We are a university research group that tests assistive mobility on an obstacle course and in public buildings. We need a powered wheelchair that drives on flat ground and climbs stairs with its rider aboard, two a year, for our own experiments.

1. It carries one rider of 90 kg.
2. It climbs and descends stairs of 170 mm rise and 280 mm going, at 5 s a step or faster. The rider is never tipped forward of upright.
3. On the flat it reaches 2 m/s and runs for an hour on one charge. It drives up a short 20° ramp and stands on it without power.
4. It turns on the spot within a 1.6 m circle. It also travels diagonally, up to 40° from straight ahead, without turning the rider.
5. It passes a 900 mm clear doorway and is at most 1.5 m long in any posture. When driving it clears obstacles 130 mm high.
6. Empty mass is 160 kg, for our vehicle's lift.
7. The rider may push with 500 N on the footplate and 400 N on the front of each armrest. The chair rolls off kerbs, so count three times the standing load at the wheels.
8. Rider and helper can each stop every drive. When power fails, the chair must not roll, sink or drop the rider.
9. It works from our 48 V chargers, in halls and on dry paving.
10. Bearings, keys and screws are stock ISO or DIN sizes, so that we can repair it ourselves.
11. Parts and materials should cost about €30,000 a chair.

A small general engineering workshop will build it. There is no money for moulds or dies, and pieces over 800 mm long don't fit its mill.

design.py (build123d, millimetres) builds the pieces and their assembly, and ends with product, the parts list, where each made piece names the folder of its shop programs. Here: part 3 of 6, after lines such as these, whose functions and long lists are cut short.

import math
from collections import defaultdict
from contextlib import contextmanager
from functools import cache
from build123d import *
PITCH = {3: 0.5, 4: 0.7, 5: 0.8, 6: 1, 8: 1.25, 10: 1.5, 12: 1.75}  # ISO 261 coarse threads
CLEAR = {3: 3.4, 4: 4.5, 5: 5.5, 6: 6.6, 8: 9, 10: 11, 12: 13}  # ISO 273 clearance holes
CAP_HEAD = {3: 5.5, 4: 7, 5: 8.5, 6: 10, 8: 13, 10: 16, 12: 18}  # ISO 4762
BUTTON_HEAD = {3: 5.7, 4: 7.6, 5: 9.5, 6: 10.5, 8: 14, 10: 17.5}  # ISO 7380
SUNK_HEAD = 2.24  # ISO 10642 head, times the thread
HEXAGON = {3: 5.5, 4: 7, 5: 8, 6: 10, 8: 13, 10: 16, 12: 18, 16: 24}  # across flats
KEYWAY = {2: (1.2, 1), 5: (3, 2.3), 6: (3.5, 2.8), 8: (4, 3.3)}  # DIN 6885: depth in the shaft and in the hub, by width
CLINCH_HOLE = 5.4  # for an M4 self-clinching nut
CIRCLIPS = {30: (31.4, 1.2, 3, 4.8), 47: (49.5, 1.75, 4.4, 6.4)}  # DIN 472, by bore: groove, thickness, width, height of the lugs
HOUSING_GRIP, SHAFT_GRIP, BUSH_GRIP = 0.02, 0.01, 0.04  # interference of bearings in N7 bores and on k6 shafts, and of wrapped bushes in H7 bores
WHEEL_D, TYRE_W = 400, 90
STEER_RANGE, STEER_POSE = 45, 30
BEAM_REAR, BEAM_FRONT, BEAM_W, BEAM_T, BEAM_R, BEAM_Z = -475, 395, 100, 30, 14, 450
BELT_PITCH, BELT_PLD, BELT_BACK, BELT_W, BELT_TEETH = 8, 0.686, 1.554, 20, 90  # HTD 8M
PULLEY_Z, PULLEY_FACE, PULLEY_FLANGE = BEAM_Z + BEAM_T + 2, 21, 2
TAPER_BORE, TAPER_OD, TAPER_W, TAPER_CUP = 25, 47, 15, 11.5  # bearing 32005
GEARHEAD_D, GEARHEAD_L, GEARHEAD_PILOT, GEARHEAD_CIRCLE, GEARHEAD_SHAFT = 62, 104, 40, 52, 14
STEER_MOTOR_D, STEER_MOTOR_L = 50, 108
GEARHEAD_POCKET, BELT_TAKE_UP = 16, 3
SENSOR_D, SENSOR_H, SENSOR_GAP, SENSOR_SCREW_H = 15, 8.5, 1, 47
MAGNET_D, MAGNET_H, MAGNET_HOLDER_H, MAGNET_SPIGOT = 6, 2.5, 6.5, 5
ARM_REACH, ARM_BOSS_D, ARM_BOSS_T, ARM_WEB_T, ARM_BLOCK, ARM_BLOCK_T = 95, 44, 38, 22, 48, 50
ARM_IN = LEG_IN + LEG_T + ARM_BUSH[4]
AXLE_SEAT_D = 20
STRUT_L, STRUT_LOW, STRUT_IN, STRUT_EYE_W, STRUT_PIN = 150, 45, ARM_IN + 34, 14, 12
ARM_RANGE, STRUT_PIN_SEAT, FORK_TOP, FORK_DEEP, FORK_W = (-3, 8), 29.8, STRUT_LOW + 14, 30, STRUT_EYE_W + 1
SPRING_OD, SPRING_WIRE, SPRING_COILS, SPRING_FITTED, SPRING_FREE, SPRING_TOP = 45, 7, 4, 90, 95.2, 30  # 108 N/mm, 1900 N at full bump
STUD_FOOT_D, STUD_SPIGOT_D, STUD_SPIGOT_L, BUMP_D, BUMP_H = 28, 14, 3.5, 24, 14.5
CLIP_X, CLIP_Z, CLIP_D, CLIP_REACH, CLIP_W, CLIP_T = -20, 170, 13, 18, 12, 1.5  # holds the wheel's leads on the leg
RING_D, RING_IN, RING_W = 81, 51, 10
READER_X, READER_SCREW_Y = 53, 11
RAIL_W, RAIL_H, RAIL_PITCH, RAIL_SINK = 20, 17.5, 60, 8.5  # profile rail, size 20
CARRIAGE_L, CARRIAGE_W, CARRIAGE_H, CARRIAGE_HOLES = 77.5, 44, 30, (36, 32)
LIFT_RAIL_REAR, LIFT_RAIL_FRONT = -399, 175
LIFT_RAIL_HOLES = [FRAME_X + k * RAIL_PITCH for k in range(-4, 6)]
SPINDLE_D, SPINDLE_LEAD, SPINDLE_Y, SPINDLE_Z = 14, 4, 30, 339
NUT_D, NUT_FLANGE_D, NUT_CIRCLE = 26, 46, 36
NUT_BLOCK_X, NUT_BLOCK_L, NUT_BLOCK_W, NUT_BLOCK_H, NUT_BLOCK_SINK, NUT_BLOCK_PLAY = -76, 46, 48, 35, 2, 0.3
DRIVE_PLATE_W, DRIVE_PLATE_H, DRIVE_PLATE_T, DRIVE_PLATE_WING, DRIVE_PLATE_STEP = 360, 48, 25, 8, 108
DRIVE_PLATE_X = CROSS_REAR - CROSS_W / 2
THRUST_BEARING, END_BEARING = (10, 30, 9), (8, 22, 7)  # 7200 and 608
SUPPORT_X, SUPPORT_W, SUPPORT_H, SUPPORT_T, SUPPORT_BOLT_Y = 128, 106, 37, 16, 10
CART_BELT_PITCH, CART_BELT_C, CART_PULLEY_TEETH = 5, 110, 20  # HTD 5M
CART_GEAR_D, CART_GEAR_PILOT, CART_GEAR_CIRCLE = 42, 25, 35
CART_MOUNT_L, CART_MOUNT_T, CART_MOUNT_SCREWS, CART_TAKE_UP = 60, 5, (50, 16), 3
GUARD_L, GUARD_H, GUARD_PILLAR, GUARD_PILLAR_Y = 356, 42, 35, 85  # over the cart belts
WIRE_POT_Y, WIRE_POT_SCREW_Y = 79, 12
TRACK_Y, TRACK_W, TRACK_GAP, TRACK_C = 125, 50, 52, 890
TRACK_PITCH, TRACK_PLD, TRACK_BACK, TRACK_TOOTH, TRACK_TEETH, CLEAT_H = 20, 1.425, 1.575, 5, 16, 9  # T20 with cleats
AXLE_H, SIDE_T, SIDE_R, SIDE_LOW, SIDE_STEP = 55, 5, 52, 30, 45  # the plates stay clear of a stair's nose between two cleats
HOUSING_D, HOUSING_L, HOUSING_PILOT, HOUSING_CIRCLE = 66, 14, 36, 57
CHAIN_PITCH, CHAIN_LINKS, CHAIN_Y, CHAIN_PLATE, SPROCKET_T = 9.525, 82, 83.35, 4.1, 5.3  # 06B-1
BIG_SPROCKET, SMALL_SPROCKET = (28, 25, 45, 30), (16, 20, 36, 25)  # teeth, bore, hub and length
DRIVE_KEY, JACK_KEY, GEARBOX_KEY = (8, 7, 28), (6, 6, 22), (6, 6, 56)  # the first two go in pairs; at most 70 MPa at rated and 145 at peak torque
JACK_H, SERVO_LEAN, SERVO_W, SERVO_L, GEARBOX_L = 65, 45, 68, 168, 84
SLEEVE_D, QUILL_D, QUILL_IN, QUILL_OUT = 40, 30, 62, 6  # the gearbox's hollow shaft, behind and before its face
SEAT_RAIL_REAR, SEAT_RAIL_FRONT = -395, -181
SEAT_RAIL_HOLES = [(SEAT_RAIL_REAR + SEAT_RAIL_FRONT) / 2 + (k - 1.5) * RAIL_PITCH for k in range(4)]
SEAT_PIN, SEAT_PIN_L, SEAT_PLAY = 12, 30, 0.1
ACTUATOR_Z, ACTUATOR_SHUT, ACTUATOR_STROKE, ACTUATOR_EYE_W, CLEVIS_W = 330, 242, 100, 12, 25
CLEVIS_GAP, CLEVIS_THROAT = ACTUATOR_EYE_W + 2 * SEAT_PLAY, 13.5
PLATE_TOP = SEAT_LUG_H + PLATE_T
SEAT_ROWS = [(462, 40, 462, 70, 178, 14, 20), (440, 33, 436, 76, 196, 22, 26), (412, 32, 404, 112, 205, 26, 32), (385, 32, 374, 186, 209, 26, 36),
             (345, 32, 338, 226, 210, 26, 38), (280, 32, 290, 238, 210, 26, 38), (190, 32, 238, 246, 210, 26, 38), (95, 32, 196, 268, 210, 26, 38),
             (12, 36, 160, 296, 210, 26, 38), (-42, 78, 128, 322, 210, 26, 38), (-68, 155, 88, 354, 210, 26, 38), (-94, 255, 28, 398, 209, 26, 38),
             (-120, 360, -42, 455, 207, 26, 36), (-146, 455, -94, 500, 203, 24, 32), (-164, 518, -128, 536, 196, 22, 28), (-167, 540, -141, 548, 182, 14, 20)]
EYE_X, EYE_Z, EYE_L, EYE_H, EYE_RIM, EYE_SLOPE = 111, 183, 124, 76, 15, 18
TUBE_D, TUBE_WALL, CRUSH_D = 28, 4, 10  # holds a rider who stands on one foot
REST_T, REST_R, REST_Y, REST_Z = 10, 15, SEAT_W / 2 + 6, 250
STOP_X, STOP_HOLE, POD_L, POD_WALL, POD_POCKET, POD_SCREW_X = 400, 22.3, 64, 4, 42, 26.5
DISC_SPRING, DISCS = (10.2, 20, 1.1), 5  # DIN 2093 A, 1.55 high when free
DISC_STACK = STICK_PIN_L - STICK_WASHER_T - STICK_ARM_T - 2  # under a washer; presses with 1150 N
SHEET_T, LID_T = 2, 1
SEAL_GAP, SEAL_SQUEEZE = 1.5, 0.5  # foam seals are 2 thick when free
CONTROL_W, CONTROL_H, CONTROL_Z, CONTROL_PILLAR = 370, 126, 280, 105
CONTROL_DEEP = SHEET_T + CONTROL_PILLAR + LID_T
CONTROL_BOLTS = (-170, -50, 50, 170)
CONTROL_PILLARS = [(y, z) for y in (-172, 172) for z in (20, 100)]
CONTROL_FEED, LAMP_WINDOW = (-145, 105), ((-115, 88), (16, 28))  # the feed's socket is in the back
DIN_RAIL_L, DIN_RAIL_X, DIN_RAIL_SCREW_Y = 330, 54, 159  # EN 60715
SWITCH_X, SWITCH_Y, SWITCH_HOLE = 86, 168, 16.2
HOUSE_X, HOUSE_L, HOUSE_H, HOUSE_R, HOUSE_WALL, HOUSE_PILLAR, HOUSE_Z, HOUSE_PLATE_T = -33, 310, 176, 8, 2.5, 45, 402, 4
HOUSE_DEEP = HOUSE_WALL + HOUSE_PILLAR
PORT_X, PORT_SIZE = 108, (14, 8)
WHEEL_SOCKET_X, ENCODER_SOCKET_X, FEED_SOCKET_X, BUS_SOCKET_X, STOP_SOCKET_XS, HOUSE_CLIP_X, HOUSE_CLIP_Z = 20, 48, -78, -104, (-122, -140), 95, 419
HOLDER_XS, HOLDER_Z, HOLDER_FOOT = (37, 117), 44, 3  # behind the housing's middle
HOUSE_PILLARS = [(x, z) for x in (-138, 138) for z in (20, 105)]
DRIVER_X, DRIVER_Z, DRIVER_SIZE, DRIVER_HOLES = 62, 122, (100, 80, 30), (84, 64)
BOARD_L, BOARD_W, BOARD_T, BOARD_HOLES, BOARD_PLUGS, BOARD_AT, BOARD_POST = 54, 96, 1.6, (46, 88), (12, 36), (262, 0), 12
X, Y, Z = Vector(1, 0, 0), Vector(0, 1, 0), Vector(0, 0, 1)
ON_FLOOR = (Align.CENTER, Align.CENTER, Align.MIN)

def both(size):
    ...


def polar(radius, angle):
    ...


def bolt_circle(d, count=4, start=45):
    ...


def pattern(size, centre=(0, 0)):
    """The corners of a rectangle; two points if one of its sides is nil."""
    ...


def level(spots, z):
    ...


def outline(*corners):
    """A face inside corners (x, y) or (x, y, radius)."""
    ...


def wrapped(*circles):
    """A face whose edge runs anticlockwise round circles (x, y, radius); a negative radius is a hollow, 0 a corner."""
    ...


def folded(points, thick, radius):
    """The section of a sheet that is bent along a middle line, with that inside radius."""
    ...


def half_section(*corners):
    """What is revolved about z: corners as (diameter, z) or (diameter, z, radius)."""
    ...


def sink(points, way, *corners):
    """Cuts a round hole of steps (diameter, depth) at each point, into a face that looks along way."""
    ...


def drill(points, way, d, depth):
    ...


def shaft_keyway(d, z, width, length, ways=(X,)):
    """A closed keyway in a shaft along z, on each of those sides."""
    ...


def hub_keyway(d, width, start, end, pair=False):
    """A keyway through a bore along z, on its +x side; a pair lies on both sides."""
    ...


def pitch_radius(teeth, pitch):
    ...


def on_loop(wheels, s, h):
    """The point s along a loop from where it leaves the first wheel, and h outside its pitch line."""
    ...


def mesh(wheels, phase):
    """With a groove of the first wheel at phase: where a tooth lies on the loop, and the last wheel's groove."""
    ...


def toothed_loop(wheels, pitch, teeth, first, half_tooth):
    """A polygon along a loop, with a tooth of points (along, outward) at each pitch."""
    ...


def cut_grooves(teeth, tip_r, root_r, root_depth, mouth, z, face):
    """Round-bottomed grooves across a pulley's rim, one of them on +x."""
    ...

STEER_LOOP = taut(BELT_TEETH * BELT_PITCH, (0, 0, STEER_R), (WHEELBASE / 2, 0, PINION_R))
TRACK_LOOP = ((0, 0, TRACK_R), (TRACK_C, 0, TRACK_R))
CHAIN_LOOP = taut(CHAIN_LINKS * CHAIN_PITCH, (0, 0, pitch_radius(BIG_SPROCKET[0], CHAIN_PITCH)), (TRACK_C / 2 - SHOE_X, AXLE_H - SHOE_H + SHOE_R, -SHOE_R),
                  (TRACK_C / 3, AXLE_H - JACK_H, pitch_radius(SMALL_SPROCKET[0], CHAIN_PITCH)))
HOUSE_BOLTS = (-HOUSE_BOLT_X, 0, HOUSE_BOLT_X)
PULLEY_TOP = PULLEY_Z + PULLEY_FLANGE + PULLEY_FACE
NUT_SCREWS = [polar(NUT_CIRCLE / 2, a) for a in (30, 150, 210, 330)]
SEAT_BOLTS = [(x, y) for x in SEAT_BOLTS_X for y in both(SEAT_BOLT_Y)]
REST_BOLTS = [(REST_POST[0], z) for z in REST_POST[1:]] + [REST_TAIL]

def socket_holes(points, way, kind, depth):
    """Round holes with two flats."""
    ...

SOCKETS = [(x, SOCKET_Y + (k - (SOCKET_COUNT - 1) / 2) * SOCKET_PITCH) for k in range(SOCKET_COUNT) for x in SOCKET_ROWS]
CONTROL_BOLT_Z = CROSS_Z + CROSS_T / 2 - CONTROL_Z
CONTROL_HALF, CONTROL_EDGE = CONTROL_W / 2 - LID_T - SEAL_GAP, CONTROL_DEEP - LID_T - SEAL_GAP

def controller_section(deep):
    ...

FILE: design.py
@cache
def make_controller_tray():
    """Back, top and bottom of the controller box; the origin is the lower edge of its back. The box is shut, and its walls give off the 40 W."""
    with BuildPart() as tray:
        extrude(controller_section(CONTROL_EDGE), amount=CONTROL_HALF, both=True)
        drill([(0, y, CONTROL_BOLT_Z) for y in CONTROL_BOLTS], -X, CLEAR[5], SHEET_T)
        drill([(0, y, z) for y, z in CONTROL_PILLARS], -X, CLEAR[4], SHEET_T)
        drill([(DIN_RAIL_X, y, 0) for y in both(DIN_RAIL_SCREW_Y)], -Z, CLEAR[4], SHEET_T)
        socket_holes(level(SOCKETS, CONTROL_H), Z, "Bus", SHEET_T)
        socket_holes([(0, *CONTROL_FEED)], -X, "Power", SHEET_T)
        drill([(SWITCH_X, y, CONTROL_H) for y in both(SWITCH_Y)], Z, SWITCH_HOLE, SHEET_T)
    return tray.part


@cache
def make_controller_seal():
    """Runs all round the tray's edge."""
    free = SEAL_GAP + SEAL_SQUEEZE
    with BuildPart() as seal:
        extrude(controller_section(CONTROL_EDGE + free), amount=CONTROL_HALF + free, both=True)
        extrude(controller_section(CONTROL_EDGE), amount=CONTROL_HALF, both=True, mode=Mode.SUBTRACT)
        extrude(outline((0, -CONTROL_HALF - free), (CONTROL_EDGE + free, -CONTROL_HALF - free, 2), (CONTROL_EDGE + free, CONTROL_HALF + free, 2), (0, CONTROL_HALF + free)), amount=CONTROL_H, mode=Mode.INTERSECT)
    return seal.part

@cache
def make_controller_lid():
    """Front and both ends."""
    half, front = CONTROL_W / 2 - LID_T / 2, CONTROL_DEEP - LID_T / 2
    with BuildPart() as lid:
        extrude(folded([(0, -half), (front, -half), (front, half), (0, half)], LID_T, LID_T), amount=CONTROL_H)
        drill([(CONTROL_DEEP, y, z) for y, z in CONTROL_PILLARS], X, CLEAR[4], LID_T)
        with BuildSketch(Plane.YZ.offset(CONTROL_DEEP)):  # window for the computer's lamps
            with Locations(LAMP_WINDOW[0]):
                RectangleRounded(*LAMP_WINDOW[1], 2)
        extrude(amount=-LID_T, mode=Mode.SUBTRACT)
    return lid.part


@cache
def make_lamp_window():
    with BuildPart() as foil:
        Box(LAMP_WINDOW[1][0] + 10, LAMP_WINDOW[1][1] + 10, 0.5, align=ON_FLOOR)
    return foil.part


HOUSE_BOLT_Z = BEAM_Z + BEAM_T / 2 - HOUSE_Z
DRIVER_SCREWS = [spot for x in both(DRIVER_X) for spot in pattern(DRIVER_HOLES, (x, DRIVER_Z))]
HOUSE_CLIPS = [(x - HOUSE_X, HOUSE_CLIP_Z + CLIP_REACH - HOUSE_Z) for x in both(HOUSE_CLIP_X)]
HOUSE_STOP_Z = 140


def house_sockets(rear):
    """Kind and place of the sockets under a housing; rear is the sign of backward along its x. The left one has the stop circuit's too."""
    sockets = [*[("Wheel", x) for x in both(WHEEL_SOCKET_X)], *[("Signal", x) for x in both(ENCODER_SOCKET_X)], ("Power", FEED_SOCKET_X), ("Bus", BUS_SOCKET_X)]
    return [(kind, (rear * (HOUSE_X - x), 0, HOUSE_DEEP / 2)) for kind, x in sockets + [("Bus", x) for x in STOP_SOCKET_XS if rear > 0]]


@cache
def make_controller_plate():
    """Heat spreader and base of two wheel controllers; x runs forward and y up."""
    with BuildPart() as plate:
        with BuildSketch():
            with Locations((0, HOUSE_H / 2)):
                RectangleRounded(HOUSE_L, HOUSE_H, HOUSE_R)
        extrude(amount=HOUSE_PLATE_T / 2, both=True)
        drill([(x, HOUSE_BOLT_Z, HOUSE_PLATE_T / 2) for x in HOUSE_BOLTS], Z, CLEAR[5], HOUSE_PLATE_T)
        drill(level(DRIVER_SCREWS + HOUSE_PILLARS + HOUSE_CLIPS, HOUSE_PLATE_T / 2), Z, 4, HOUSE_PLATE_T)  # M4
    return plate.part


def house_outline(inset):
    with BuildSketch() as shape:
        with Locations((0, HOUSE_H / 2)):
            RectangleRounded(HOUSE_L - 2 * inset, HOUSE_H - 2 * inset, HOUSE_R - inset)
    return shape.sketch


def controller_housing(rear):
    """A shut pan with its face on z = 0; y is up, and rear is the sign of backward along x. The left one takes the helper's stop button in its rear end."""
    rim = HOUSE_DEEP - SEAL_GAP
    with BuildPart() as pan:
        extrude(house_outline(0), amount=rim)
        chamfer(pan.edges().group_by(Axis.Z)[0], 1.5)
        extrude(Pos(0, 0, HOUSE_WALL) * house_outline(HOUSE_WALL), amount=rim, mode=Mode.SUBTRACT)
        with Locations(*[(x, HOUSE_H / 2, HOUSE_WALL) for x in (-DRIVER_X, 0, DRIVER_X)]):  # ribs
            Box(2, HOUSE_H - HOUSE_WALL, 5, align=ON_FLOOR)
        drill(level(HOUSE_PILLARS + [(rear * x, HOLDER_Z) for x in HOLDER_XS], 0), -Z, CLEAR[4], HOUSE_WALL)
        for kind, point in house_sockets(rear):
            socket_holes([point], -Y, kind, HOUSE_WALL)
        with Locations(*[(x, HOUSE_H, HOUSE_DEEP / 2) for x in both(PORT_X)]):
            Box(PORT_SIZE[0] + 0.4, 2 * HOUSE_WALL, PORT_SIZE[1] + 0.4, mode=Mode.SUBTRACT)
        if rear > 0:
            drill([(HOUSE_L / 2, HOUSE_STOP_Z, HOUSE_DEEP / 2)], X, STOP_HOLE, HOUSE_WALL)
    return pan.part


@cache
def make_right_controller_housing():
    return controller_housing(-1)


@cache
def make_left_controller_housing():
    return controller_housing(1)


@cache
def make_housing_seal():
    with BuildPart() as seal:
        extrude(house_outline(0) - house_outline(HOUSE_WALL), amount=SEAL_GAP + SEAL_SQUEEZE)
    return seal.part


def pan_walls(length, high, deep, thick):
    """A shallow pan with its face on z = 0 and its lower edge on y = 0."""
    half, t, relief = length / 2, thick / 2, 2 * thick + 1
    extrude(Plane.YZ * folded([(t, deep), (t, t), (high - t, t), (high - t, deep)], thick, thick), amount=half - relief, both=True)
    extrude(Plane.XZ.offset(-high / 2) * folded([(t - half, deep), (t - half, t), (half - t, t), (half - t, deep)], thick, thick), amount=high / 2 - relief, both=True)


@cache
def make_belt_guard():
    """Keeps a helper's fingers out of the cart belts."""
    with BuildPart() as guard:
        pan_walls(GUARD_L, GUARD_H, GUARD_PILLAR + LID_T, LID_T)
        drill([(x, GUARD_H / 2, 0) for x in both(GUARD_PILLAR_Y)], -Z, CLEAR[4], LID_T)
    return guard.part


@cache
def make_stop_board():
    """Two relays that hold themselves in through both stop buttons; they feed contactor and brakes, and tell the computer."""
    with BuildPart() as board:
        with BuildSketch():
            Rectangle(BOARD_L, BOARD_W)
            with Locations(*pattern(BOARD_HOLES)):
                Circle(1.6, mode=Mode.SUBTRACT)
        extrude(amount=BOARD_T)
    return board.part


# ================================================================ standard parts
def turned(*corners):
    with BuildPart() as part:
        revolve(half_section(*corners), Axis.Z)
    return part.part


def ring(bore, d, start, end):
    return turned((bore, start), (d, start), (d, end), (bore, end))


def hexagon(across, start, end, mode=Mode.ADD):
    extrude(Plane.XY.offset(start) * outline(*bolt_circle(across / math.cos(math.pi / 6), 6, 0)), amount=end - start, mode=mode)


def block(xs, ys, zs, radius=0, mode=Mode.ADD):
    """A box between pairs of coordinates, with its upright edges rounded."""
    corners = [(xs[0], ys[0]), (xs[1], ys[0]), (xs[1], ys[1]), (xs[0], ys[1])]
    extrude(Plane.XY.offset(zs[0]) * outline(*[corner + (radius,) * bool(radius) for corner in corners]), amount=zs[1] - zs[0], mode=mode)


def barrel(point, way, d, length, mode=Mode.ADD):
    add(Solid.make_cylinder(d / 2, length, Plane(point, z_dir=way)), mode=mode)


def thread(male, m, start, end, pitch=None):
    return {"male": male, "d": m, "pitch": pitch or PITCH[m], "from": list(start), "to": list(end)}


def tapped(points, way, m, depth):
    """The threads of holes in a bought unit's face that looks along way."""
    return [thread(False, m, point, Vector(point) - way * depth) for point in points]


def socket_screw(m, length, head, across, deep):
    top = head[-1][1]
    with BuildPart() as screw:
        revolve(half_section((0, -length), (0.8 * m, -length), (m, 0.1 * m - length), *head, (0, top)), Axis.Z)
        hexagon(across, top - deep, top, Mode.SUBTRACT)
    return screw.part


@cache
def make_cap_screw(m, length):
    head = CAP_HEAD[m]
    return socket_screw(m, length, [(m, 0), (head, 0), (head, 0.9 * m), (head - 0.16 * m, m)], 0.8 * m, 0.55 * m)


@cache
def make_button_screw(m, length):
    head = BUTTON_HEAD[m]
    return socket_screw(m, length, [(m, 0), (head, 0), (head, 0.08 * m), (0.8 * head, 0.36 * m), (0.8 * m, 0.55 * m)], 0.6 * m, 0.35 * m)


@cache
def make_countersunk_screw(m, length):
    return socket_screw(m, length, [(m, (1 - SUNK_HEAD) * m / 2), (SUNK_HEAD * m, 0)], 0.62 * m, 0.4 * m)


@cache
def make_set_screw(m, length):
    return socket_screw(m, length, [(m, 0)], 0.5 * m, 0.4 * length)


@cache
def make_shoulder_screw(d, shoulder, m, length):
    head, high = 1.5 * d, round(0.68 * d)
    return socket_screw(m, length, [(m, 0), (d - 0.04, 0), (d - 0.04, shoulder), (head, shoulder), (head, shoulder + high - 0.6), (head - 1.2, shoulder + high)], d / 2, 0.6 * high)


@cache
def make_hexagon_bolt(m, length, high):
    with BuildPart() as bolt:
        revolve(half_section((0, -length), (0.85 * m, -length), (m, 0.6 - length), (m, 0), (0, 0)), Axis.Z)
        hexagon(HEXAGON[m], 0, high)
    return bolt.part


@cache
def make_nut(m, high, collar=0, across=None):
    across = across or HEXAGON[m]
    with BuildPart() as nut:
        hexagon(across, 0, high)
        if collar:
            barrel((0, 0, high), Z, across - 1, collar)
        drill([(0, 0, high + collar)], Z, m, high + collar)
    return nut.part


@cache
def make_washer(bore, d, thick):
    return ring(bore, d, 0, thick)


@cache
def make_clinch_nut():
    return turned((4, -0.9), (CLINCH_HOLE, -0.9), (CLINCH_HOLE, 0), (7.9, 0), (7.9, 2), (4, 2))


@cache
def make_standoff(m, length, stud=0):
    with BuildPart() as pillar:
        hexagon(HEXAGON[m], 0, length)
        drill([(0, 0, length)], Z, m, min(length, 10))
        if stud:
            barrel((0, 0, 0), -Z, m, stud)
        else:
            drill([(0, 0, 0)], -Z, m, min(length, 10))
    return pillar.part


def key_solid(d, z, width, high, length):
    """A round-ended key as it lies in the +x side of a shaft along z."""
    with BuildSketch(Plane.YZ.offset(d / 2 - KEYWAY[width][0])) as slot:
        with Locations((0, z)):
            SlotOverall(length, width, rotation=90)
    extrude(slot.sketch, amount=high)


@cache
def make_key(d, width, high, length):
    with BuildPart() as key:
        key_solid(d, 0, width, high, length)
    return key.part


@cache
def make_flanged_bush(bore, d, length, flange, thick):
    """The flange lies on z = 0, the body below it."""
    d += BUSH_GRIP
    return turned((bore, thick - length), (d - 0.6, thick - length), (d, thick + 0.6 - length), (d, 0), (flange, 0), (flange, thick), (bore, thick))


@cache
def make_inner_ring(bore, d, wide, race):
    return ring(bore, race, 0, wide)


@cache
def make_outer_ring(bore, d, wide, race):
    """With its balls and seals."""
    land = d - (d - race) / 3
    return turned((race + 0.1, 0.3), (land, 0.3), (land, 0), (d, 0), (d, wide), (land, wide), (land, wide - 0.3), (race + 0.1, wide - 0.3))


@cache
def make_taper_cup():
    return turned((37.5, 0), (TAPER_OD - 1, 0), (TAPER_OD, 0.5), (TAPER_OD, TAPER_CUP), (44.1, TAPER_CUP))


@cache
def make_taper_cone():
    """With its rollers and cage; its back is at the top."""
    return turned((TAPER_BORE, 0.5), (31, 0.5), (32, 2), (38.55, 2), (44, TAPER_CUP), (42, 13.5), (36, 13.5), (36, TAPER_W), (TAPER_BORE, TAPER_W))


@cache
def make_circlip(bore):
    groove, thick, wide, lug = CIRCLIPS[bore]
    with BuildPart() as clip:
        with BuildSketch():
            Circle(groove / 2)
            with Locations((0, -0.2 * wide)):
                Circle(groove / 2 - 0.8 * wide, mode=Mode.SUBTRACT)
            with Locations((0, -groove / 2)):
                RectangleRounded(2.7 * lug, 2 * lug, 1)
                Rectangle(1.15 * lug, 3 * lug, mode=Mode.SUBTRACT)
            Circle(groove / 2, mode=Mode.INTERSECT)
            with Locations(*[(x, 0.68 * lug - groove / 2) for x in both(0.93 * lug)]):
                Circle(0.17 * lug, mode=Mode.SUBTRACT)
        extrude(amount=thick)
    return clip.part


@cache
def make_bearing_nut(m, d, high, slot):
    """Slotted for a hook spanner, with a nylon collar that locks it."""
    collar = 0.7 * high
    with BuildPart() as nut:
        add(turned((m, 0), (d - 1, 0), (d, 0.5), (d, collar), (d - 1.5 * slot, collar), (d - 1.5 * slot, high), (m, high)))
        with PolarLocations(d / 2, 4):
            Box(slot, slot, 2 * high, mode=Mode.SUBTRACT)
    return nut.part


@cache
def make_disc_springs():
    """Stacked back to back, as they are fitted."""
    (bore, d, thick), high = DISC_SPRING, DISC_STACK / DISCS
    with BuildPart() as stack:
        for k in range(DISCS):
            low, top = k * high, (k + 1) * high
            outer, inner = ((low, low + thick), (top - thick, top))[:: -1 if k % 2 else 1]
            add(turned((d, outer[0]), (d, outer[1]), (d - 1, outer[1]), (bore + 1, inner[1]), (bore, inner[1]), (bore, inner[0]), (bore + 1, inner[0]), (d - 1, outer[0])))
    return stack.part


@cache
def make_dowel(d, length):
    d += 0.012  # m6
    return turned((0, 0), (d - 1, 0), (d, 0.8), (d, length - 0.8), (d - 1, length), (0, length))


@cache
def make_cable_clip():
    """Its screw goes in at the origin; the leads run along y, at +x."""
    r = CLIP_D / 2 + CLIP_T
    with BuildPart() as clip:
        block((-5, CLIP_REACH), both(CLIP_W / 2), (0, 2 * CLIP_T))
        barrel((CLIP_REACH, -CLIP_W / 2, r + 0.1), Y, 2 * r, CLIP_W)
        drill([(CLIP_REACH, CLIP_W / 2, r + 0.1)], Y, CLIP_D, CLIP_W)
        drill([(0, 0, 2 * CLIP_T)], Z, CLEAR[4], 2 * CLIP_T)
    return clip.part


@cache
def make_loom_holder():
    """A loop that opens at its slit; its screw goes in at the origin, and it hangs toward -y."""
    with BuildPart() as holder:
        block(both(6), (-41, 6), (0, HOLDER_FOOT))
        block(both(6), (-41, -8), (0, 51))
        block(both(6), (-38.5, -10.5), (HOLDER_FOOT, 48.5), mode=Mode.SUBTRACT)
        block(both(6), (-10.5, -8), (25, 26), mode=Mode.SUBTRACT)
        drill([(0, 0, HOLDER_FOOT)], Z, CLEAR[4], HOLDER_FOOT)
    return holder.part


@cache
def make_tube_plug():
    bore = TUBE_D - 2 * TUBE_WALL + BUSH_GRIP
    return turned((0, 3), (TUBE_D - 3, 3), (TUBE_D, 1.5), (TUBE_D, 0), (bore, 0), (bore, -10), (bore - 2, -12), (bore - 5, -12), (bore - 5, 0), (0, 0))


@cache
def make_grooved_pin(d, length):
    """The ridges of its lower half grip a drilled hole."""
    ridge = d + 0.08
    return turned((0, 0), (d - 1, 0), (ridge, 0.5), (ridge, length / 2), (d, length / 2), (d, length - 0.8), (d - 1.6, length), (0, length))


@cache
def make_magnet():
    return turned((0, 0), (MAGNET_D, 0), (MAGNET_D, MAGNET_H), (0, MAGNET_H))


# ================================================================ belts, chains and their bought wheels
def toothed_belt(wheels, pitch, teeth, first, land, tooth, back, wide):
    """A belt about z = 0. tooth: half of one, as (along, height); back: its thickness outside the pitch line, or a cleated outline."""
    inner = toothed_loop(wheels, pitch, teeth, first, [(u, 0.07 - land - h) for u, h in (*tooth, (pitch / 2, 0))])
    outer = toothed_loop(wheels, pitch, teeth, first, back) if isinstance(back, list) else wrapped(*[(x, y, r + back) for x, y, r in wheels]).outer_wire()
    with BuildPart() as belt:
        extrude(Face(outer) - Face(inner), amount=wide / 2, both=True)
    return belt.part


STEER_TOOTH, PINION_PHASE = mesh(STEER_LOOP, STEER_POSE)
TRACK_FIRST, IDLER_PHASE = mesh(TRACK_LOOP, 0)
CHAIN_FIRST, JACK_PHASE = mesh(CHAIN_LOOP, -180)
CART_PULLEY_R = pitch_radius(CART_PULLEY_TEETH, CART_BELT_PITCH)


@cache
def make_steering_belt():
    return toothed_belt(STEER_LOOP, BELT_PITCH, BELT_TEETH, STEER_TOOTH, BELT_PLD, [(1.2, 3.1), (2.3, 1.8), (2.85, 0)], BELT_BACK, BELT_W)


@cache
def make_cart_belt():
    teeth = CART_PULLEY_TEETH + 2 * CART_BELT_C // CART_BELT_PITCH
    return toothed_belt(((0, 0, CART_PULLEY_R), (CART_BELT_C, 0, CART_PULLEY_R)), CART_BELT_PITCH, teeth, 0, 0.57, [(0.9, 1.9), (1.6, 0)], 1.1, 9)


@cache
def make_track():
    teeth = TRACK_TEETH + 2 * TRACK_C // TRACK_PITCH
    cleat = [(3.5, TRACK_BACK + CLEAT_H), (5.5, TRACK_BACK)]
    return toothed_belt(TRACK_LOOP, TRACK_PITCH, teeth, TRACK_FIRST, TRACK_PLD, [(3.25, TRACK_TOOTH), (5.05, 0)], cleat, TRACK_W)


@cache
def make_chain():
    """Rollers between two rows of waisted plates."""
    outer, inner = (Face(toothed_loop(CHAIN_LOOP, CHAIN_PITCH, CHAIN_LINKS, CHAIN_FIRST, [(2, side * CHAIN_PLATE), (CHAIN_PITCH / 2, side * 3)])) for side in (1, -1))
    with BuildPart() as chain:
        for side in both(1):
            extrude(Pos(0, 0, side * 4.2) * (outer - inner), amount=1.3, both=True)
        with Locations(*[on_loop(CHAIN_LOOP, CHAIN_FIRST + k * CHAIN_PITCH, 0) for k in range(CHAIN_LINKS)]):
            Cylinder(5.8 / 2, 6)
    return chain.part


@cache
def make_sprocket(teeth, bore, hub, length, key):
    tip = pitch_radius(teeth, CHAIN_PITCH) + 3.4
    with BuildPart() as sprocket:
        revolve(half_section((bore, 0), (2 * tip, 0), (2 * tip, SPROCKET_T), (hub, SPROCKET_T), (hub, length), (bore, length)), Axis.Z)
        cut_grooves(teeth, tip, 3.15, 3.4, 9.4, 0, SPROCKET_T)
        hub_keyway(bore, key, 0, length, pair=True)
    return sprocket.part


CART_PULLEY_AT, CART_PULLEY_HUB, CART_PULLEY_L, CART_SHAFT_D, CART_SHAFT_FLAT = 8, 8, 21, 8, 3
CART_PULLEY_FACE, CART_PULLEY_SCREW = CART_PULLEY_L - CART_PULLEY_HUB, CART_PULLEY_L - CART_PULLEY_HUB / 2


@cache
def make_cart_pulley(flanged):
    """Its hub is on top. The motor's has no flanges, so that the belt slides on."""
    tip, face, top = 2 * CART_PULLEY_R - 1.14, CART_PULLEY_FACE, CART_PULLEY_L
    with BuildPart() as pulley:
        revolve(half_section((CART_SHAFT_D, 0), (tip, 0), (tip, face), (20, face), (20, top), (CART_SHAFT_D, top)), Axis.Z)
        cut_grooves(CART_PULLEY_TEETH, tip / 2, 1.7, 0.6, 4.3, 0, face)
        for z in (0, face - 1) * flanged:
            add(ring(20, 36, z, z + 1))
        hub_keyway(CART_SHAFT_D, 2, 0, top)
        drill([(0, 10, CART_PULLEY_SCREW)], Y, 4, 10)
    return pulley.part


# ================================================================ hub motor wheel; z runs inboard from the tyre's middle
RIM_D, RIM_W, RIM_FLANGE_D = 254, 76, 270
WELL_D, WELL_W, BACK_IRON_D = 230, 20, 206
SHELL_D, SHELL_BORE, SHELL_W, HUB_SCREW_CIRCLE, HUB_SCREWS = 222, 194, 60, 206, 8
HUB_COVER_T, HUB_FACE, HUB_RING = 6, 50, (36, 52)
STATOR_D, STATOR_BORE, STATOR_W, STATOR_SLOTS, AIR_GAP = 186, 124, 36, 24, 0.7
TOOTH_W, TOOTH_TIP, SLOT_DEEP, SLOT_MOUTH = 11, 3, 20, 3
HUB_BEARING, HUB_BEARING_IN = (25, 47, 12, 32), 33  # 6005
AXLE_END, AXLE_BORE, RING_BORE = 133, 9.5, 40
BRAKE_D, BRAKE_BORE, BRAKE_COIL, BRAKE_GAP, BRAKE_ARMATURE_T, BRAKE_DISC_T, BRAKE_PLATE_T = 124, 68, -17, 0.2, 4, 2.5, 1.5
BRAKE_DISC_Z = BRAKE_COIL - BRAKE_GAP - BRAKE_ARMATURE_T
BRAKE_PLATE_ZS = (BRAKE_DISC_Z - BRAKE_DISC_T - BRAKE_PLATE_T, BRAKE_DISC_Z - BRAKE_DISC_T)  # between the two discs
BRAKE_BACK_Z = BRAKE_PLATE_ZS[0] - BRAKE_DISC_T
AXLE_KEY = ARM_IN + ARM_BLOCK_T / 2
HUB_SCREW_SPOTS = bolt_circle(HUB_SCREW_CIRCLE, HUB_SCREWS, 22.5)


@cache
def make_tyre():
    bead, half, top = RIM_W / 2 - 3, TYRE_W / 2, WHEEL_D / 2
    side = [(RIM_D, bead - 8), (RIM_D, bead), (RIM_FLANGE_D + 1, bead), (RIM_FLANGE_D + 6, bead + 5, 3), (326, half + 2, 70), (WHEEL_D - 16, half - 7, 20), (WHEEL_D, 13, 60)]
    inside = [(WHEEL_D - 24, 22, 20), (326, half - 4, 30), (RIM_FLANGE_D + 4, bead - 8)]
    with BuildPart() as tyre:
        revolve(half_section(*side, *[(d, -z, *r) for d, z, *r in side[::-1] + inside[::-1]], *inside), Axis.Z)
        for z in (-21, -8, 8, 21):  # tread grooves
            revolve(half_section((2 * top - 5 - abs(z) / 3, z - 1.2), (2 * top + 2, z - 1.2), (2 * top + 2, z + 1.2), (2 * top - 5 - abs(z) / 3, z + 1.2)), Axis.Z, mode=Mode.SUBTRACT)
    return tyre.part


@cache
def make_hub_rim():
    """The rim with its well and the rotor's shell are one casting, poured round the back iron."""
    half, shell = RIM_W / 2, SHELL_W / 2
    side = [(SHELL_BORE, shell), (SHELL_D, shell), (SHELL_D, 14, 4), (RIM_D - 9, 14, 5), (RIM_D - 7, half, 3), (RIM_FLANGE_D, half), (RIM_FLANGE_D, half - 3), (RIM_D, half - 3),
            (RIM_D, WELL_W / 2, 3), (WELL_D, WELL_W / 2, 3)]
    with BuildPart() as rim:
        revolve(half_section(*side, *[(d, -z, *r) for d, z, *r in side[::-1]]), Axis.Z)
        Cylinder(BACK_IRON_D / 2, STATOR_W, mode=Mode.SUBTRACT)
        for way in both(1):
            drill(level(HUB_SCREW_SPOTS, way * shell), way * Z, 5, 11)
    return rim.part


@cache
def make_hub_back_iron():
    """Carries the magnets and closes their flux."""
    return ring(SHELL_BORE, BACK_IRON_D, -STATOR_W / 2, STATOR_W / 2)


@cache
def make_hub_magnets():
    with BuildPart() as magnets:
        add(ring(STATOR_D + 2 * AIR_GAP, SHELL_BORE, -STATOR_W / 2, STATOR_W / 2))
        with PolarLocations(STATOR_D / 2, STATOR_SLOTS + 4):
            Box(5, 1.5, STATOR_W, mode=Mode.SUBTRACT)
    return magnets.part


def hub_cover(*centre):
    """Domed cover with a bearing seat; centre closes its section toward the axis."""
    rim, (_, od, wide, _) = SHELL_W / 2, HUB_BEARING
    with BuildPart() as cover:
        revolve(half_section((od, HUB_BEARING_IN + wide), (od, HUB_BEARING_IN), (od + 10, HUB_BEARING_IN), (od + 14, HUB_FACE - 5, 3), (160, HUB_FACE - 7, 12), (SHELL_BORE - 8, rim + 1),
                             (SHELL_BORE - 8, rim - 3), (SHELL_BORE, rim - 3), (SHELL_BORE, rim), (SHELL_D, rim), (SHELL_D, rim + HUB_COVER_T, 2), (SHELL_BORE - 2, rim + HUB_COVER_T, 3),
                             (168, HUB_FACE - 3, 12), (HUB_RING[1] + 8, HUB_FACE), *centre, (od - 6, HUB_BEARING_IN + wide + 1), (od - 6, HUB_BEARING_IN + wide)), Axis.Z)
        drill(level(HUB_SCREW_SPOTS, rim + HUB_COVER_T), Z, CLEAR[5], HUB_COVER_T)
    return cover.part


@cache
def make_hub_outer_cover():
    return hub_cover((0, HUB_FACE), (0, HUB_FACE - 4))


@cache
def make_hub_inner_cover():
    seal = HUB_BEARING[0] + 0.4
    return hub_cover((RING_BORE + 6, HUB_FACE), (RING_BORE + 6, RING_IN), (RING_BORE, RING_IN), (RING_BORE, RING_IN + RING_W), (seal, RING_IN + RING_W), (seal, HUB_FACE - 4))


@cache
def make_hub_centre_ring():
    bore, d = HUB_RING
    return turned((bore, HUB_FACE), (d, HUB_FACE), (d, HUB_FACE + 5, 1), (bore, HUB_FACE + 5, 1))


@cache
def make_hub_release():
    """A quarter turn by hand takes the brake sleeve's dogs out of the cover, and the wheel rolls free."""
    d = HUB_RING[0] - 2
    with BuildPart() as dial:
        add(turned((0, HUB_FACE), (d, HUB_FACE), (d, HUB_FACE + 1.5), (22, HUB_FACE + 1.5), (20, HUB_FACE + 3), (0, HUB_FACE + 3)))
        block(both(d / 2 - 3), both(2), (HUB_FACE, HUB_FACE + 7), 1.5)
    return dial.part


@cache
def make_hub_brake():
    """On the stator's carrier: coil, springs, floating middle plate and counter plate. Without current the springs clamp both discs."""
    plate, coil, (far, near) = BRAKE_BACK_Z, STATOR_BORE - 10, BRAKE_PLATE_ZS
    return turned((BRAKE_BORE, -3), (coil, -3), (coil, -15.2), (BRAKE_D, -15.2), (BRAKE_D, plate - 3), (BRAKE_BORE + 8, plate - 3), (BRAKE_BORE + 8, plate), (BRAKE_D - 6, plate),
                  (BRAKE_D - 6, far), (BRAKE_BORE + 8, far), (BRAKE_BORE + 8, near), (BRAKE_D - 6, near), (BRAKE_D - 6, BRAKE_COIL), (BRAKE_BORE, BRAKE_COIL))


@cache
def make_hub_brake_armature():
    return ring(BRAKE_BORE, BRAKE_D - 6, BRAKE_DISC_Z, BRAKE_COIL - BRAKE_GAP)


@cache
def make_hub_brake_disc():
    """Two lined discs slide on a sleeve that turns with the outer cover."""
    back, bore, sleeve, rim, (far, near) = BRAKE_BACK_Z, HUB_BEARING[1] + 1, BRAKE_BORE - 2, BRAKE_D - 10, BRAKE_PLATE_ZS
    return turned((bore, BRAKE_DISC_Z), (rim, BRAKE_DISC_Z), (rim, near), (sleeve, near), (sleeve, far), (rim, far), (rim, back), (sleeve, back), (sleeve, -HUB_BEARING_IN), (bore, -HUB_BEARING_IN))


@cache
def make_hub_axle():
    """With the stator's carrier; the lead runs in its bore."""
    d, seat_d, inner, nut = HUB_BEARING[0], AXLE_SEAT_D - 0.02, HUB_BEARING_IN, ARM_IN + ARM_BLOCK_T - 0.5
    with BuildPart() as axle:
        revolve(half_section((0, -inner - 12), (d, -inner - 12), (d, -inner), (30, -inner), (30, -3), (STATOR_BORE - 8, -3), (STATOR_BORE - 8, -15), (STATOR_BORE, -15), (STATOR_BORE, 15),
                             (STATOR_BORE - 8, 15), (STATOR_BORE - 8, 3), (30, 3), (30, inner), (d, inner), (d, ARM_IN), (seat_d, ARM_IN), (seat_d, nut - 0.5), (seat_d - 1, nut), (16, nut),
                             (16, AXLE_END - 1), (14, AXLE_END), (AXLE_BORE, AXLE_END), (AXLE_BORE, 12), (0, 12)), Axis.Z)
        drill([(-15, 0, 18)], -X, AXLE_BORE, 15)
        drill(level(bolt_circle(76, 6, 0), 3), Z, 26, 6)
        shaft_keyway(AXLE_SEAT_D, AXLE_KEY, 6, 32)
    return axle.part


def stator_slots(mode):
    """They widen outward, between parallel teeth."""
    top, angle = STATOR_D / 2 - TOOTH_TIP, math.pi / STATOR_SLOTS
    flank = [(x, (x * math.sin(angle) - TOOTH_W / 2) / math.cos(angle)) for x in (top, top - SLOT_DEEP)]
    with BuildSketch() as slots:
        with PolarLocations(0, STATOR_SLOTS):
            add(outline(*flank, *[(x, -y) for x, y in flank[::-1]]))
    extrude(slots.sketch, amount=STATOR_W / 2, both=True, mode=mode)


@cache
def make_hub_stator():
    with BuildPart() as stator:
        add(ring(STATOR_BORE, STATOR_D, -STATOR_W / 2, STATOR_W / 2))
        stator_slots(Mode.SUBTRACT)
        with PolarLocations(STATOR_D / 2, STATOR_SLOTS):
            Box(SLOT_DEEP, SLOT_MOUTH, STATOR_W, mode=Mode.SUBTRACT)
    return stator.part


@cache
def make_hub_winding():
    with BuildPart() as winding:
        for way in both(1):
            face = way * STATOR_W / 2
            revolve(half_section((STATOR_D - 48, face), (STATOR_D - 4, face), (STATOR_D - 4, face + way * 8, 5), (STATOR_D - 48, face + way * 8, 5)), Axis.Z)
        stator_slots(Mode.ADD)
    return winding.part


@cache
def make_hall_board():
    with BuildPart() as board:
        block((-STATOR_BORE / 2 - 5, -STATOR_BORE / 2 + 8), both(16), (STATOR_W / 2, STATOR_W / 2 + 1.6), 2)
    return board.part


@cache
def make_encoder_ring():
    bore = RING_BORE + 0.06  # room for the retaining compound
    return turned((bore, 0), (RING_D, 0), (RING_D, RING_W), (RING_D - 10, RING_W), (RING_D - 10, 4), (RING_BORE + 10, 4), (RING_BORE + 10, RING_W), (bore, RING_W))


READER_HOLES = [(READER_X, y) for y in both(READER_SCREW_Y)]


@cache
def make_encoder_reader():
    """Stands on the swing arm's outer face; the axle is its z axis."""
    with BuildPart() as reader:
        block((READER_X - 8, READER_X + 8), both(READER_SCREW_Y + 4), (0, 4), 3)
        block((RING_D / 2 + 0.8, READER_X + 8), both(7), (0, ARM_IN - RING_IN - 1), 1)
        drill(level(READER_HOLES, 4), Z, CLEAR[3], 4)
    return reader.part


# ================================================================ damper; z runs up from its upper eye
def strut_length(angle):
    x, z = polar(math.hypot(ARM_REACH, STRUT_LOW), math.degrees(math.atan2(STRUT_LOW, ARM_REACH)) + angle)
    return math.hypot(ARM_REACH - x, STRUT_LOW + STRUT_L - z)


STRUT_DROOP, STRUT_BUMP = (strut_length(angle) - STRUT_L for angle in ARM_RANGE)
DAMPER_THREAD, DAMPER_END, PISTON_Z, ROD_D = 28, -92, (-70, -62), 10


def damper_eye(z):
    barrel((0, -STRUT_EYE_W / 2, z), Y, 22, STRUT_EYE_W)
    drill([(0, STRUT_EYE_W / 2, z)], Y, STRUT_PIN + 0.02, STRUT_EYE_W)


@cache
def make_damper_body():
    """The piston meets the ends of its bore at full droop and full bump."""
    low, high = PISTON_Z[0] - STRUT_DROOP, PISTON_Z[1] - STRUT_BUMP
    with BuildPart() as body:
        revolve(half_section((0, -7), (13, -7), (13, -13), (DAMPER_THREAD - 4, -16), (DAMPER_THREAD, -18), (DAMPER_THREAD, -44), (26, -45), (26, DAMPER_END), (ROD_D + 0.1, DAMPER_END),
                             (ROD_D + 0.1, low), (20, low), (20, high), (0, high)), Axis.Z)
        damper_eye(0)
    return body.part


@cache
def make_damper_rod():
    """With its piston and the spring's lower seat."""
    spring, inside = -SPRING_TOP - SPRING_FITTED, SPRING_OD - 2 * SPRING_WIRE - 1
    with BuildPart() as rod:
        revolve(half_section((0, PISTON_Z[1]), (19.9, PISTON_Z[1]), (19.9, PISTON_Z[0]), (ROD_D, PISTON_Z[0]), (ROD_D, spring + 3), (inside, spring + 3), (inside, spring), (SPRING_OD, spring),
                             (SPRING_OD, spring - 3), (13, spring - 8), (13, 7 - STRUT_L), (0, 7 - STRUT_L)), Axis.Z)
        damper_eye(-STRUT_L)
    return rod.part


@cache
def make_bump_rubber():
    """On the rod; the body meets it 2 before full bump."""
    foot = 3 - SPRING_TOP - SPRING_FITTED
    return turned((ROD_D, foot), (BUMP_D, foot), (BUMP_D, foot + BUMP_H, 3), (ROD_D, foot + BUMP_H))


@cache
def make_spring_collar():
    inside = SPRING_OD - 2 * SPRING_WIRE - 1
    with BuildPart() as collar:
        revolve(half_section((DAMPER_THREAD, -3), (inside, -3), (inside, 0), (SPRING_OD, 0), (SPRING_OD, 8), (DAMPER_THREAD, 8)), Axis.Z)
        drill(level(bolt_circle(SPRING_OD, 6, 0), 8), Z, 6, 6)
    return collar.part


# ================================================================ gearmotors; the shaft points along z from the mounting face
GEARHEAD_Z, PINION_TOP = BEAM_Z + GEARHEAD_POCKET, PULLEY_TOP + 4
ADAPTER_L, STEER_ENCODER_L = 30, 14
GEARHEAD_HOLES, CART_GEAR_HOLES = level(bolt_circle(GEARHEAD_CIRCLE), 0), level(bolt_circle(CART_GEAR_CIRCLE), 0)
GEARHEAD_TIP = PINION_TOP - 0.5 - GEARHEAD_Z


@cache
def make_steering_gearhead():
    end = ADAPTER_L - GEARHEAD_L
    with BuildPart() as gearhead:
        revolve(half_section((0, end), (GEARHEAD_D, end), (GEARHEAD_D, 0), (GEARHEAD_PILOT - 0.03, 0), (GEARHEAD_PILOT - 0.03, 5), (17.1, 5), (17.1, -20), (46.1, -20), (46.1, -32), (0, -32)), Axis.Z)
        drill(GEARHEAD_HOLES, Z, 5, 10)
    return gearhead.part


@cache
def make_steering_gearhead_shaft():
    """With the last planet carrier and its key."""
    shoulder = PINION_TOP - PULLEY_FLANGE - PULLEY_FACE - 2 - GEARHEAD_Z
    with BuildPart() as shaft:
        revolve(half_section((0, -31.9), (46, -31.9), (46, -20.1), (17, -20.1), (17, shoulder), (GEARHEAD_SHAFT - 0.02, shoulder), (GEARHEAD_SHAFT - 0.02, GEARHEAD_TIP), (0, GEARHEAD_TIP)), Axis.Z)
        key_solid(GEARHEAD_SHAFT, (shoulder + GEARHEAD_TIP) / 2, 5, 5, 20)
        drill([(0, 0, GEARHEAD_TIP)], Z, 5, 13)
    return shaft.part


@cache
def make_steering_motor_flange():
    return turned((0, -GEARHEAD_L), (GEARHEAD_D - 4, -GEARHEAD_L), (GEARHEAD_D, 2 - GEARHEAD_L), (GEARHEAD_D, ADAPTER_L - GEARHEAD_L), (0, ADAPTER_L - GEARHEAD_L))


STEER_MOTOR_END, STEER_SHIELD_L = -GEARHEAD_L - STEER_MOTOR_L, 5

@cache
def make_steering_motor():
    end = STEER_MOTOR_END + STEER_SHIELD_L
    return turned((0, end), (STEER_MOTOR_D, end), (STEER_MOTOR_D, -GEARHEAD_L), (0, -GEARHEAD_L))


@cache
def make_steering_motor_shield():
    top = STEER_MOTOR_END + STEER_SHIELD_L
    return turned((0, STEER_MOTOR_END), (STEER_MOTOR_D, STEER_MOTOR_END, 1), (STEER_MOTOR_D, top), (0, top))


@cache
def make_steering_motor_encoder():
    end = STEER_MOTOR_END
    return turned((0, end - STEER_ENCODER_L), (42, end - STEER_ENCODER_L, 3), (42, end), (0, end))


@cache
def make_angle_sensor():
    return turned((0, 0), (SENSOR_D, 0), (SENSOR_D, SENSOR_H - 0.5), (SENSOR_D - 1, SENSOR_H), (0, SENSOR_H))


CART_GEAR_L, CART_MOTOR_D, CART_MOTOR_L, CART_BRAKE_L = 56, 40, 71, 42


@cache
def make_cart_gearmotor():
    """Gearhead, motor, brake and encoder. The lever at +x frees the brake by hand, and the chair sinks on to its wheels."""
    motor = -CART_GEAR_L - CART_MOTOR_L
    with BuildPart() as unit:
        revolve(half_section((0, motor - CART_BRAKE_L), (CART_MOTOR_D - 2, motor - CART_BRAKE_L, 2), (CART_MOTOR_D - 2, motor), (CART_MOTOR_D, motor), (CART_MOTOR_D, -CART_GEAR_L),
                             (CART_GEAR_D, -CART_GEAR_L), (CART_GEAR_D, 0), (CART_GEAR_PILOT - 0.03, 0), (CART_GEAR_PILOT - 0.03, 2), (CART_SHAFT_D + 0.1, 2), (CART_SHAFT_D + 0.1, -12),
                             (24.1, -12), (24.1, -20), (0, -20)), Axis.Z)
        drill(CART_GEAR_HOLES, Z, 4, 10)
        barrel((0, 0, motor - 12), X, 6, CART_MOTOR_D / 2 + 30)
    return unit.part


@cache
def make_cart_gearmotor_shaft():
    tip = CART_MOUNT_T + DRIVE_PLATE_WING + CART_PULLEY_AT + CART_PULLEY_L
    with BuildPart() as shaft:
        add(turned((0, -19.9), (24, -19.9), (24, -12.1), (CART_SHAFT_D, -12.1), (CART_SHAFT_D, tip - 0.5), (CART_SHAFT_D - 1, tip), (0, tip)))
        block(both(CART_SHAFT_D), (CART_SHAFT_FLAT, CART_SHAFT_D), (tip - CART_PULLEY_HUB, tip), mode=Mode.SUBTRACT)  # flat for the pulley's set screw
        key_solid(CART_SHAFT_D, tip - CART_PULLEY_L / 2, 2, 2, 18)
    return shaft.part


ANGLE_BOX_HOLES = level(bolt_circle(HOUSING_CIRCLE), 0)
SERVO_START, SERVO_PLUGS, SERVO_PLUG_X, SERVO_PLUG_Y = GEARBOX_L - SERVO_W / 2, (-14, 14), SERVO_L - 44, SERVO_W / 2 + 14


@cache
def make_angle_gearbox():
    """The motor lies along x."""
    half = SERVO_W / 2
    with BuildPart() as gearbox:
        block((-half, SERVO_START), both(half), (-SERVO_W, 0), 5)
        barrel((0, 0, 0), Z, HOUSING_PILOT - 0.05, SIDE_T - 1)
        sink([(0, 0, SIDE_T - 1)], Z, (QUILL_D + 0.1, 0), (QUILL_D + 0.1, 24), (56.1, 24), (56.1, 44), (QUILL_D + 0.1, 44), (QUILL_D + 0.1, QUILL_IN + SIDE_T))
        drill(ANGLE_BOX_HOLES, Z, 5, 12)
        barrel((0, 0, -SERVO_W), -Z, 46, 2)
    return gearbox.part


@cache
def make_angle_gearbox_shaft():
    """Hollow, with its gear."""
    bore = SMALL_SPROCKET[1]
    with BuildPart() as shaft:
        revolve(half_section((bore, -QUILL_IN), (QUILL_D, -QUILL_IN), (QUILL_D, -39.9), (56, -39.9), (56, -20.1), (QUILL_D, -20.1), (QUILL_D, QUILL_OUT), (bore + 1, QUILL_OUT), (bore, QUILL_OUT - 0.5)), Axis.Z)
        hub_keyway(bore, GEARBOX_KEY[0], -QUILL_IN, QUILL_OUT)
    return shaft.part


@cache
def make_servo_motor():
    """Along x from its flange, with fluted corners and two angled plugs on +y."""
    with BuildPart() as motor:
        with BuildSketch(Plane.YZ):
            RectangleRounded(SERVO_W, SERVO_W, 5)
        extrude(amount=SERVO_L)
        for y, z in pattern((SERVO_W - 4, SERVO_W - 4)):
            barrel((10, y, z), X, 16, SERVO_L - 45, Mode.SUBTRACT)
        for z in SERVO_PLUGS:
            barrel((SERVO_PLUG_X + 22, 0, z), Y, 16, SERVO_PLUG_Y)
            barrel((SERVO_PLUG_X, SERVO_PLUG_Y, z), X, 19, 32)
    return motor.part


# ================================================================ rails, ball screws and actuators
RAIL_WAIST = [(RAIL_W / 2, 0), (RAIL_W / 2, 6), (7.3, 8.5), (7.3, 11.5), (RAIL_W / 2, 14), (RAIL_W / 2, RAIL_H)]


def rail_section(play):
    side = [(y + play, z + play * (z == RAIL_H)) for y, z in RAIL_WAIST]
    return Plane.YZ * outline(*side, *[(-y, z) for y, z in side[::-1]])


def profile_rail(start, end, holes):
    with BuildPart() as rail:
        extrude(Pos(start, 0, 0) * rail_section(0), amount=end - start)
        sink([(x, 0, RAIL_H) for x in holes], Z, (9.5, 0), (9.5, RAIL_SINK), (6, RAIL_SINK), (6, RAIL_H))
    return rail.part


@cache
def make_lift_rail():
    return profile_rail(LIFT_RAIL_REAR, LIFT_RAIL_FRONT, LIFT_RAIL_HOLES)


@cache
def make_seat_rail():
    return profile_rail(SEAT_RAIL_REAR, SEAT_RAIL_FRONT, SEAT_RAIL_HOLES)


CARRIAGE_SPOTS = level(pattern(CARRIAGE_HOLES), CARRIAGE_H)


@cache
def make_carriage():
    with BuildPart() as carriage:
        block(both(25.25), both(CARRIAGE_W / 2), (4.6, CARRIAGE_H))
        block(both(CARRIAGE_L / 2), both(CARRIAGE_W / 2 - 0.5), (4.6, CARRIAGE_H - 0.5))
        extrude(rail_section(0.05), amount=CARRIAGE_L, both=True, mode=Mode.SUBTRACT)
        drill(CARRIAGE_SPOTS, Z, 5, 6.5)
    return carriage.part


SPINDLE_L = SUPPORT_X + 0.5 - DRIVE_PLATE_X
NUT_FLANGE_T = 10


@cache
def make_ball_screw():
    """z runs forward from the rear face of the drive plate."""
    journal, end, tip = THRUST_BEARING[0], END_BEARING[0], -CART_PULLEY_AT - CART_PULLEY_L
    with BuildPart() as screw:
        add(turned((0, tip), (CART_SHAFT_D, tip), (CART_SHAFT_D, -CART_PULLEY_AT), (journal, -CART_PULLEY_AT), (journal, DRIVE_PLATE_T), (SPINDLE_D, DRIVE_PLATE_T), (SPINDLE_D, SPINDLE_L - 1),
                   (SPINDLE_D - 2, SPINDLE_L), (end + SHAFT_GRIP / 2, SPINDLE_L), (end + SHAFT_GRIP / 2, SPINDLE_L + 8), (0, SPINDLE_L + 8)))
        block(both(CART_SHAFT_D), (-CART_SHAFT_D, -CART_SHAFT_FLAT), (tip, tip + CART_PULLEY_HUB), mode=Mode.SUBTRACT)  # flat for the pulley's set screw
        key_solid(CART_SHAFT_D, tip + CART_PULLEY_L / 2, 2, 2, 18)
    return screw.part


@cache
def make_ball_nut():
    with BuildPart() as nut:
        add(turned((SPINDLE_D + 0.1, -NUT_FLANGE_T), (NUT_FLANGE_D, -NUT_FLANGE_T), (NUT_FLANGE_D, 0), (NUT_D - 0.04, 0), (NUT_D - 0.04, 30), (SPINDLE_D + 0.1, 30)))
        block(both(NUT_FLANGE_D), both(15), both(NUT_BLOCK_L), mode=Mode.INTERSECT)
        drill(level(NUT_SCREWS, 0), Z, CLEAR[4], NUT_FLANGE_T)
    return nut.part


POT_H, POT_WIRE_Z = 32, 6


@cache
def make_wire_pot():
    """Hangs from its face z = 0; the wire leaves along x."""
    with BuildPart() as pot:
        block(both(DRIVE_PLATE_T / 2 + 4), both(WIRE_POT_SCREW_Y + 7), (0, POT_H), 4)
        barrel((0, 0, POT_WIRE_Z), X, 8, 24)
        barrel((0, 0, POT_H), Z, 14, 12)
        drill([(0, y, POT_H) for y in both(WIRE_POT_SCREW_Y)], Z, CLEAR[4], POT_H)
    return pot.part


@cache
def make_wire_eye():
    return ring(4.3, 9, 0, 9)


ACTUATOR_TUBE_D, ACTUATOR_TUBE_END, ACTUATOR_ROD_D, ACTUATOR_MOTOR_D, ACTUATOR_OFFSET, ACTUATOR_GEARS = 30, 212, 20, 32, 30, (22, 56)
ACTUATOR_PISTON = 92


def actuator_eye(z, neck, wide):
    barrel((0, -wide / 2, z), Y, 24, wide)
    block(both(9), both(wide / 2), sorted((z, z + neck)))
    drill([(0, wide / 2, z)], Y, SEAT_PIN + 0.02, wide)


@cache
def make_actuator_case():
    """z runs from its rear eye to the rod; the motor lies at +x."""
    start, end = ACTUATOR_GEARS
    with BuildPart() as case:
        block((-19, ACTUATOR_OFFSET + ACTUATOR_MOTOR_D / 2 + 1), both(19), ACTUATOR_GEARS, 12)
        barrel((0, 0, end), Z, ACTUATOR_TUBE_D, ACTUATOR_TUBE_END - end)
        barrel((ACTUATOR_OFFSET, 0, end), Z, ACTUATOR_MOTOR_D, 58)
        barrel((ACTUATOR_OFFSET, 0, end), Z, 12, 62)
        for x, y in bolt_circle(ACTUATOR_TUBE_D + 1, 6, 0)[1:]:  # the tube's grooves and the motor's flutes
            barrel((x, y, end), Z, 3, ACTUATOR_TUBE_END - end, Mode.SUBTRACT)
        for x, y in [polar(ACTUATOR_MOTOR_D / 2, 25 * k) for k in range(-4, 5)]:
            barrel((ACTUATOR_OFFSET + x, y, end), Z, 2.5, 58, Mode.SUBTRACT)
        actuator_eye(0, start, ACTUATOR_EYE_W)
        reach = ACTUATOR_TUBE_END - ACTUATOR_PISTON
        sink([(0, 0, ACTUATOR_TUBE_END)], Z, (ACTUATOR_ROD_D + 0.1, 0), (ACTUATOR_ROD_D + 0.1, reach - ACTUATOR_STROKE - 10), (25, reach - ACTUATOR_STROKE - 10), (25, reach))
    return case.part


@cache
def make_actuator_rod():
    """As it stands when drawn in; its fork straddles the crank."""
    end = ACTUATOR_SHUT - 28
    with BuildPart() as rod:
        revolve(half_section((0, ACTUATOR_PISTON), (24.9, ACTUATOR_PISTON), (24.9, ACTUATOR_PISTON + 10), (ACTUATOR_ROD_D, ACTUATOR_PISTON + 10), (ACTUATOR_ROD_D, end), (0, end)), Axis.Z)
        actuator_eye(ACTUATOR_SHUT, -29, CLEVIS_W)
        block(both(13), both(CLEVIS_GAP / 2), (ACTUATOR_SHUT - 23, ACTUATOR_SHUT + 13), mode=Mode.SUBTRACT)
    return rod.part


# ================================================================ seat, pads and controls
SEAT_FEET = level(SEAT_BOLTS, PLATE_TOP)
EYE_WALL, SEAM_DOWN = 38, 26


def seat_section(x0, z0, x1, z1, half, floor, side):
    high, lip = math.hypot(x1 - x0, z1 - z0), 0.48 * side
    outside, inside = min(58, 0.8 * (high - lip)), min(45, 0.8 * (high - floor - lip))
    right = [(half, 0, outside), (half, high, lip), (half - side, high, lip), (half - side, floor, inside)]
    plane = Plane((x0, 0, z0), x_dir=Y, z_dir=Y.cross(Vector(x1 - x0, 0, z1 - z0)))
    return (plane * outline(*right, *[(-y, *rest) for y, *rest in right[::-1]])).outer_wire()


def eye_oval(y, inset):
    with BuildSketch(Plane.XZ.offset(-y)) as oval:
        SlotOverall(EYE_L - 2 * inset, EYE_H - 2 * inset, rotation=-EYE_SLOPE)
    return oval.sketch


@cache
def make_seat_eye():
    """Lines a belt opening; its outer flange lies on y = 0 and faces +y."""
    with BuildPart() as eye:
        extrude(eye_oval(0, 0), amount=4, dir=Y)
        fillet(eye.edges().group_by(Axis.Y)[-1], 3)
        extrude(eye_oval(0, EYE_RIM - 3), amount=EYE_WALL, dir=-Y)
        extrude(eye_oval(0, EYE_RIM), amount=EYE_WALL, both=True, mode=Mode.SUBTRACT)
    return eye.part


def rest_spots(side):
    return [(x, side * REST_Y, z) for x, z in REST_BOLTS]


@cache
def seat_seams():
    """The cover's seams on a side: one under the rim, and one down to the corner of seat and back."""
    spots = [Vector(x1, z1) + (Vector(x0, z0) - Vector(x1, z1)).normalized() * SEAM_DOWN for x0, z0, x1, z1, *_ in SEAT_ROWS[3:13]]
    with BuildSketch() as seams:
        for run in (spots, [spots[6], Vector(*SEAT_ROWS[9][:2]) * 0.85 + spots[6] * 0.15]):
            with BuildLine():
                Spline(*run)
            trace(line_width=2)
    return seams.sketch
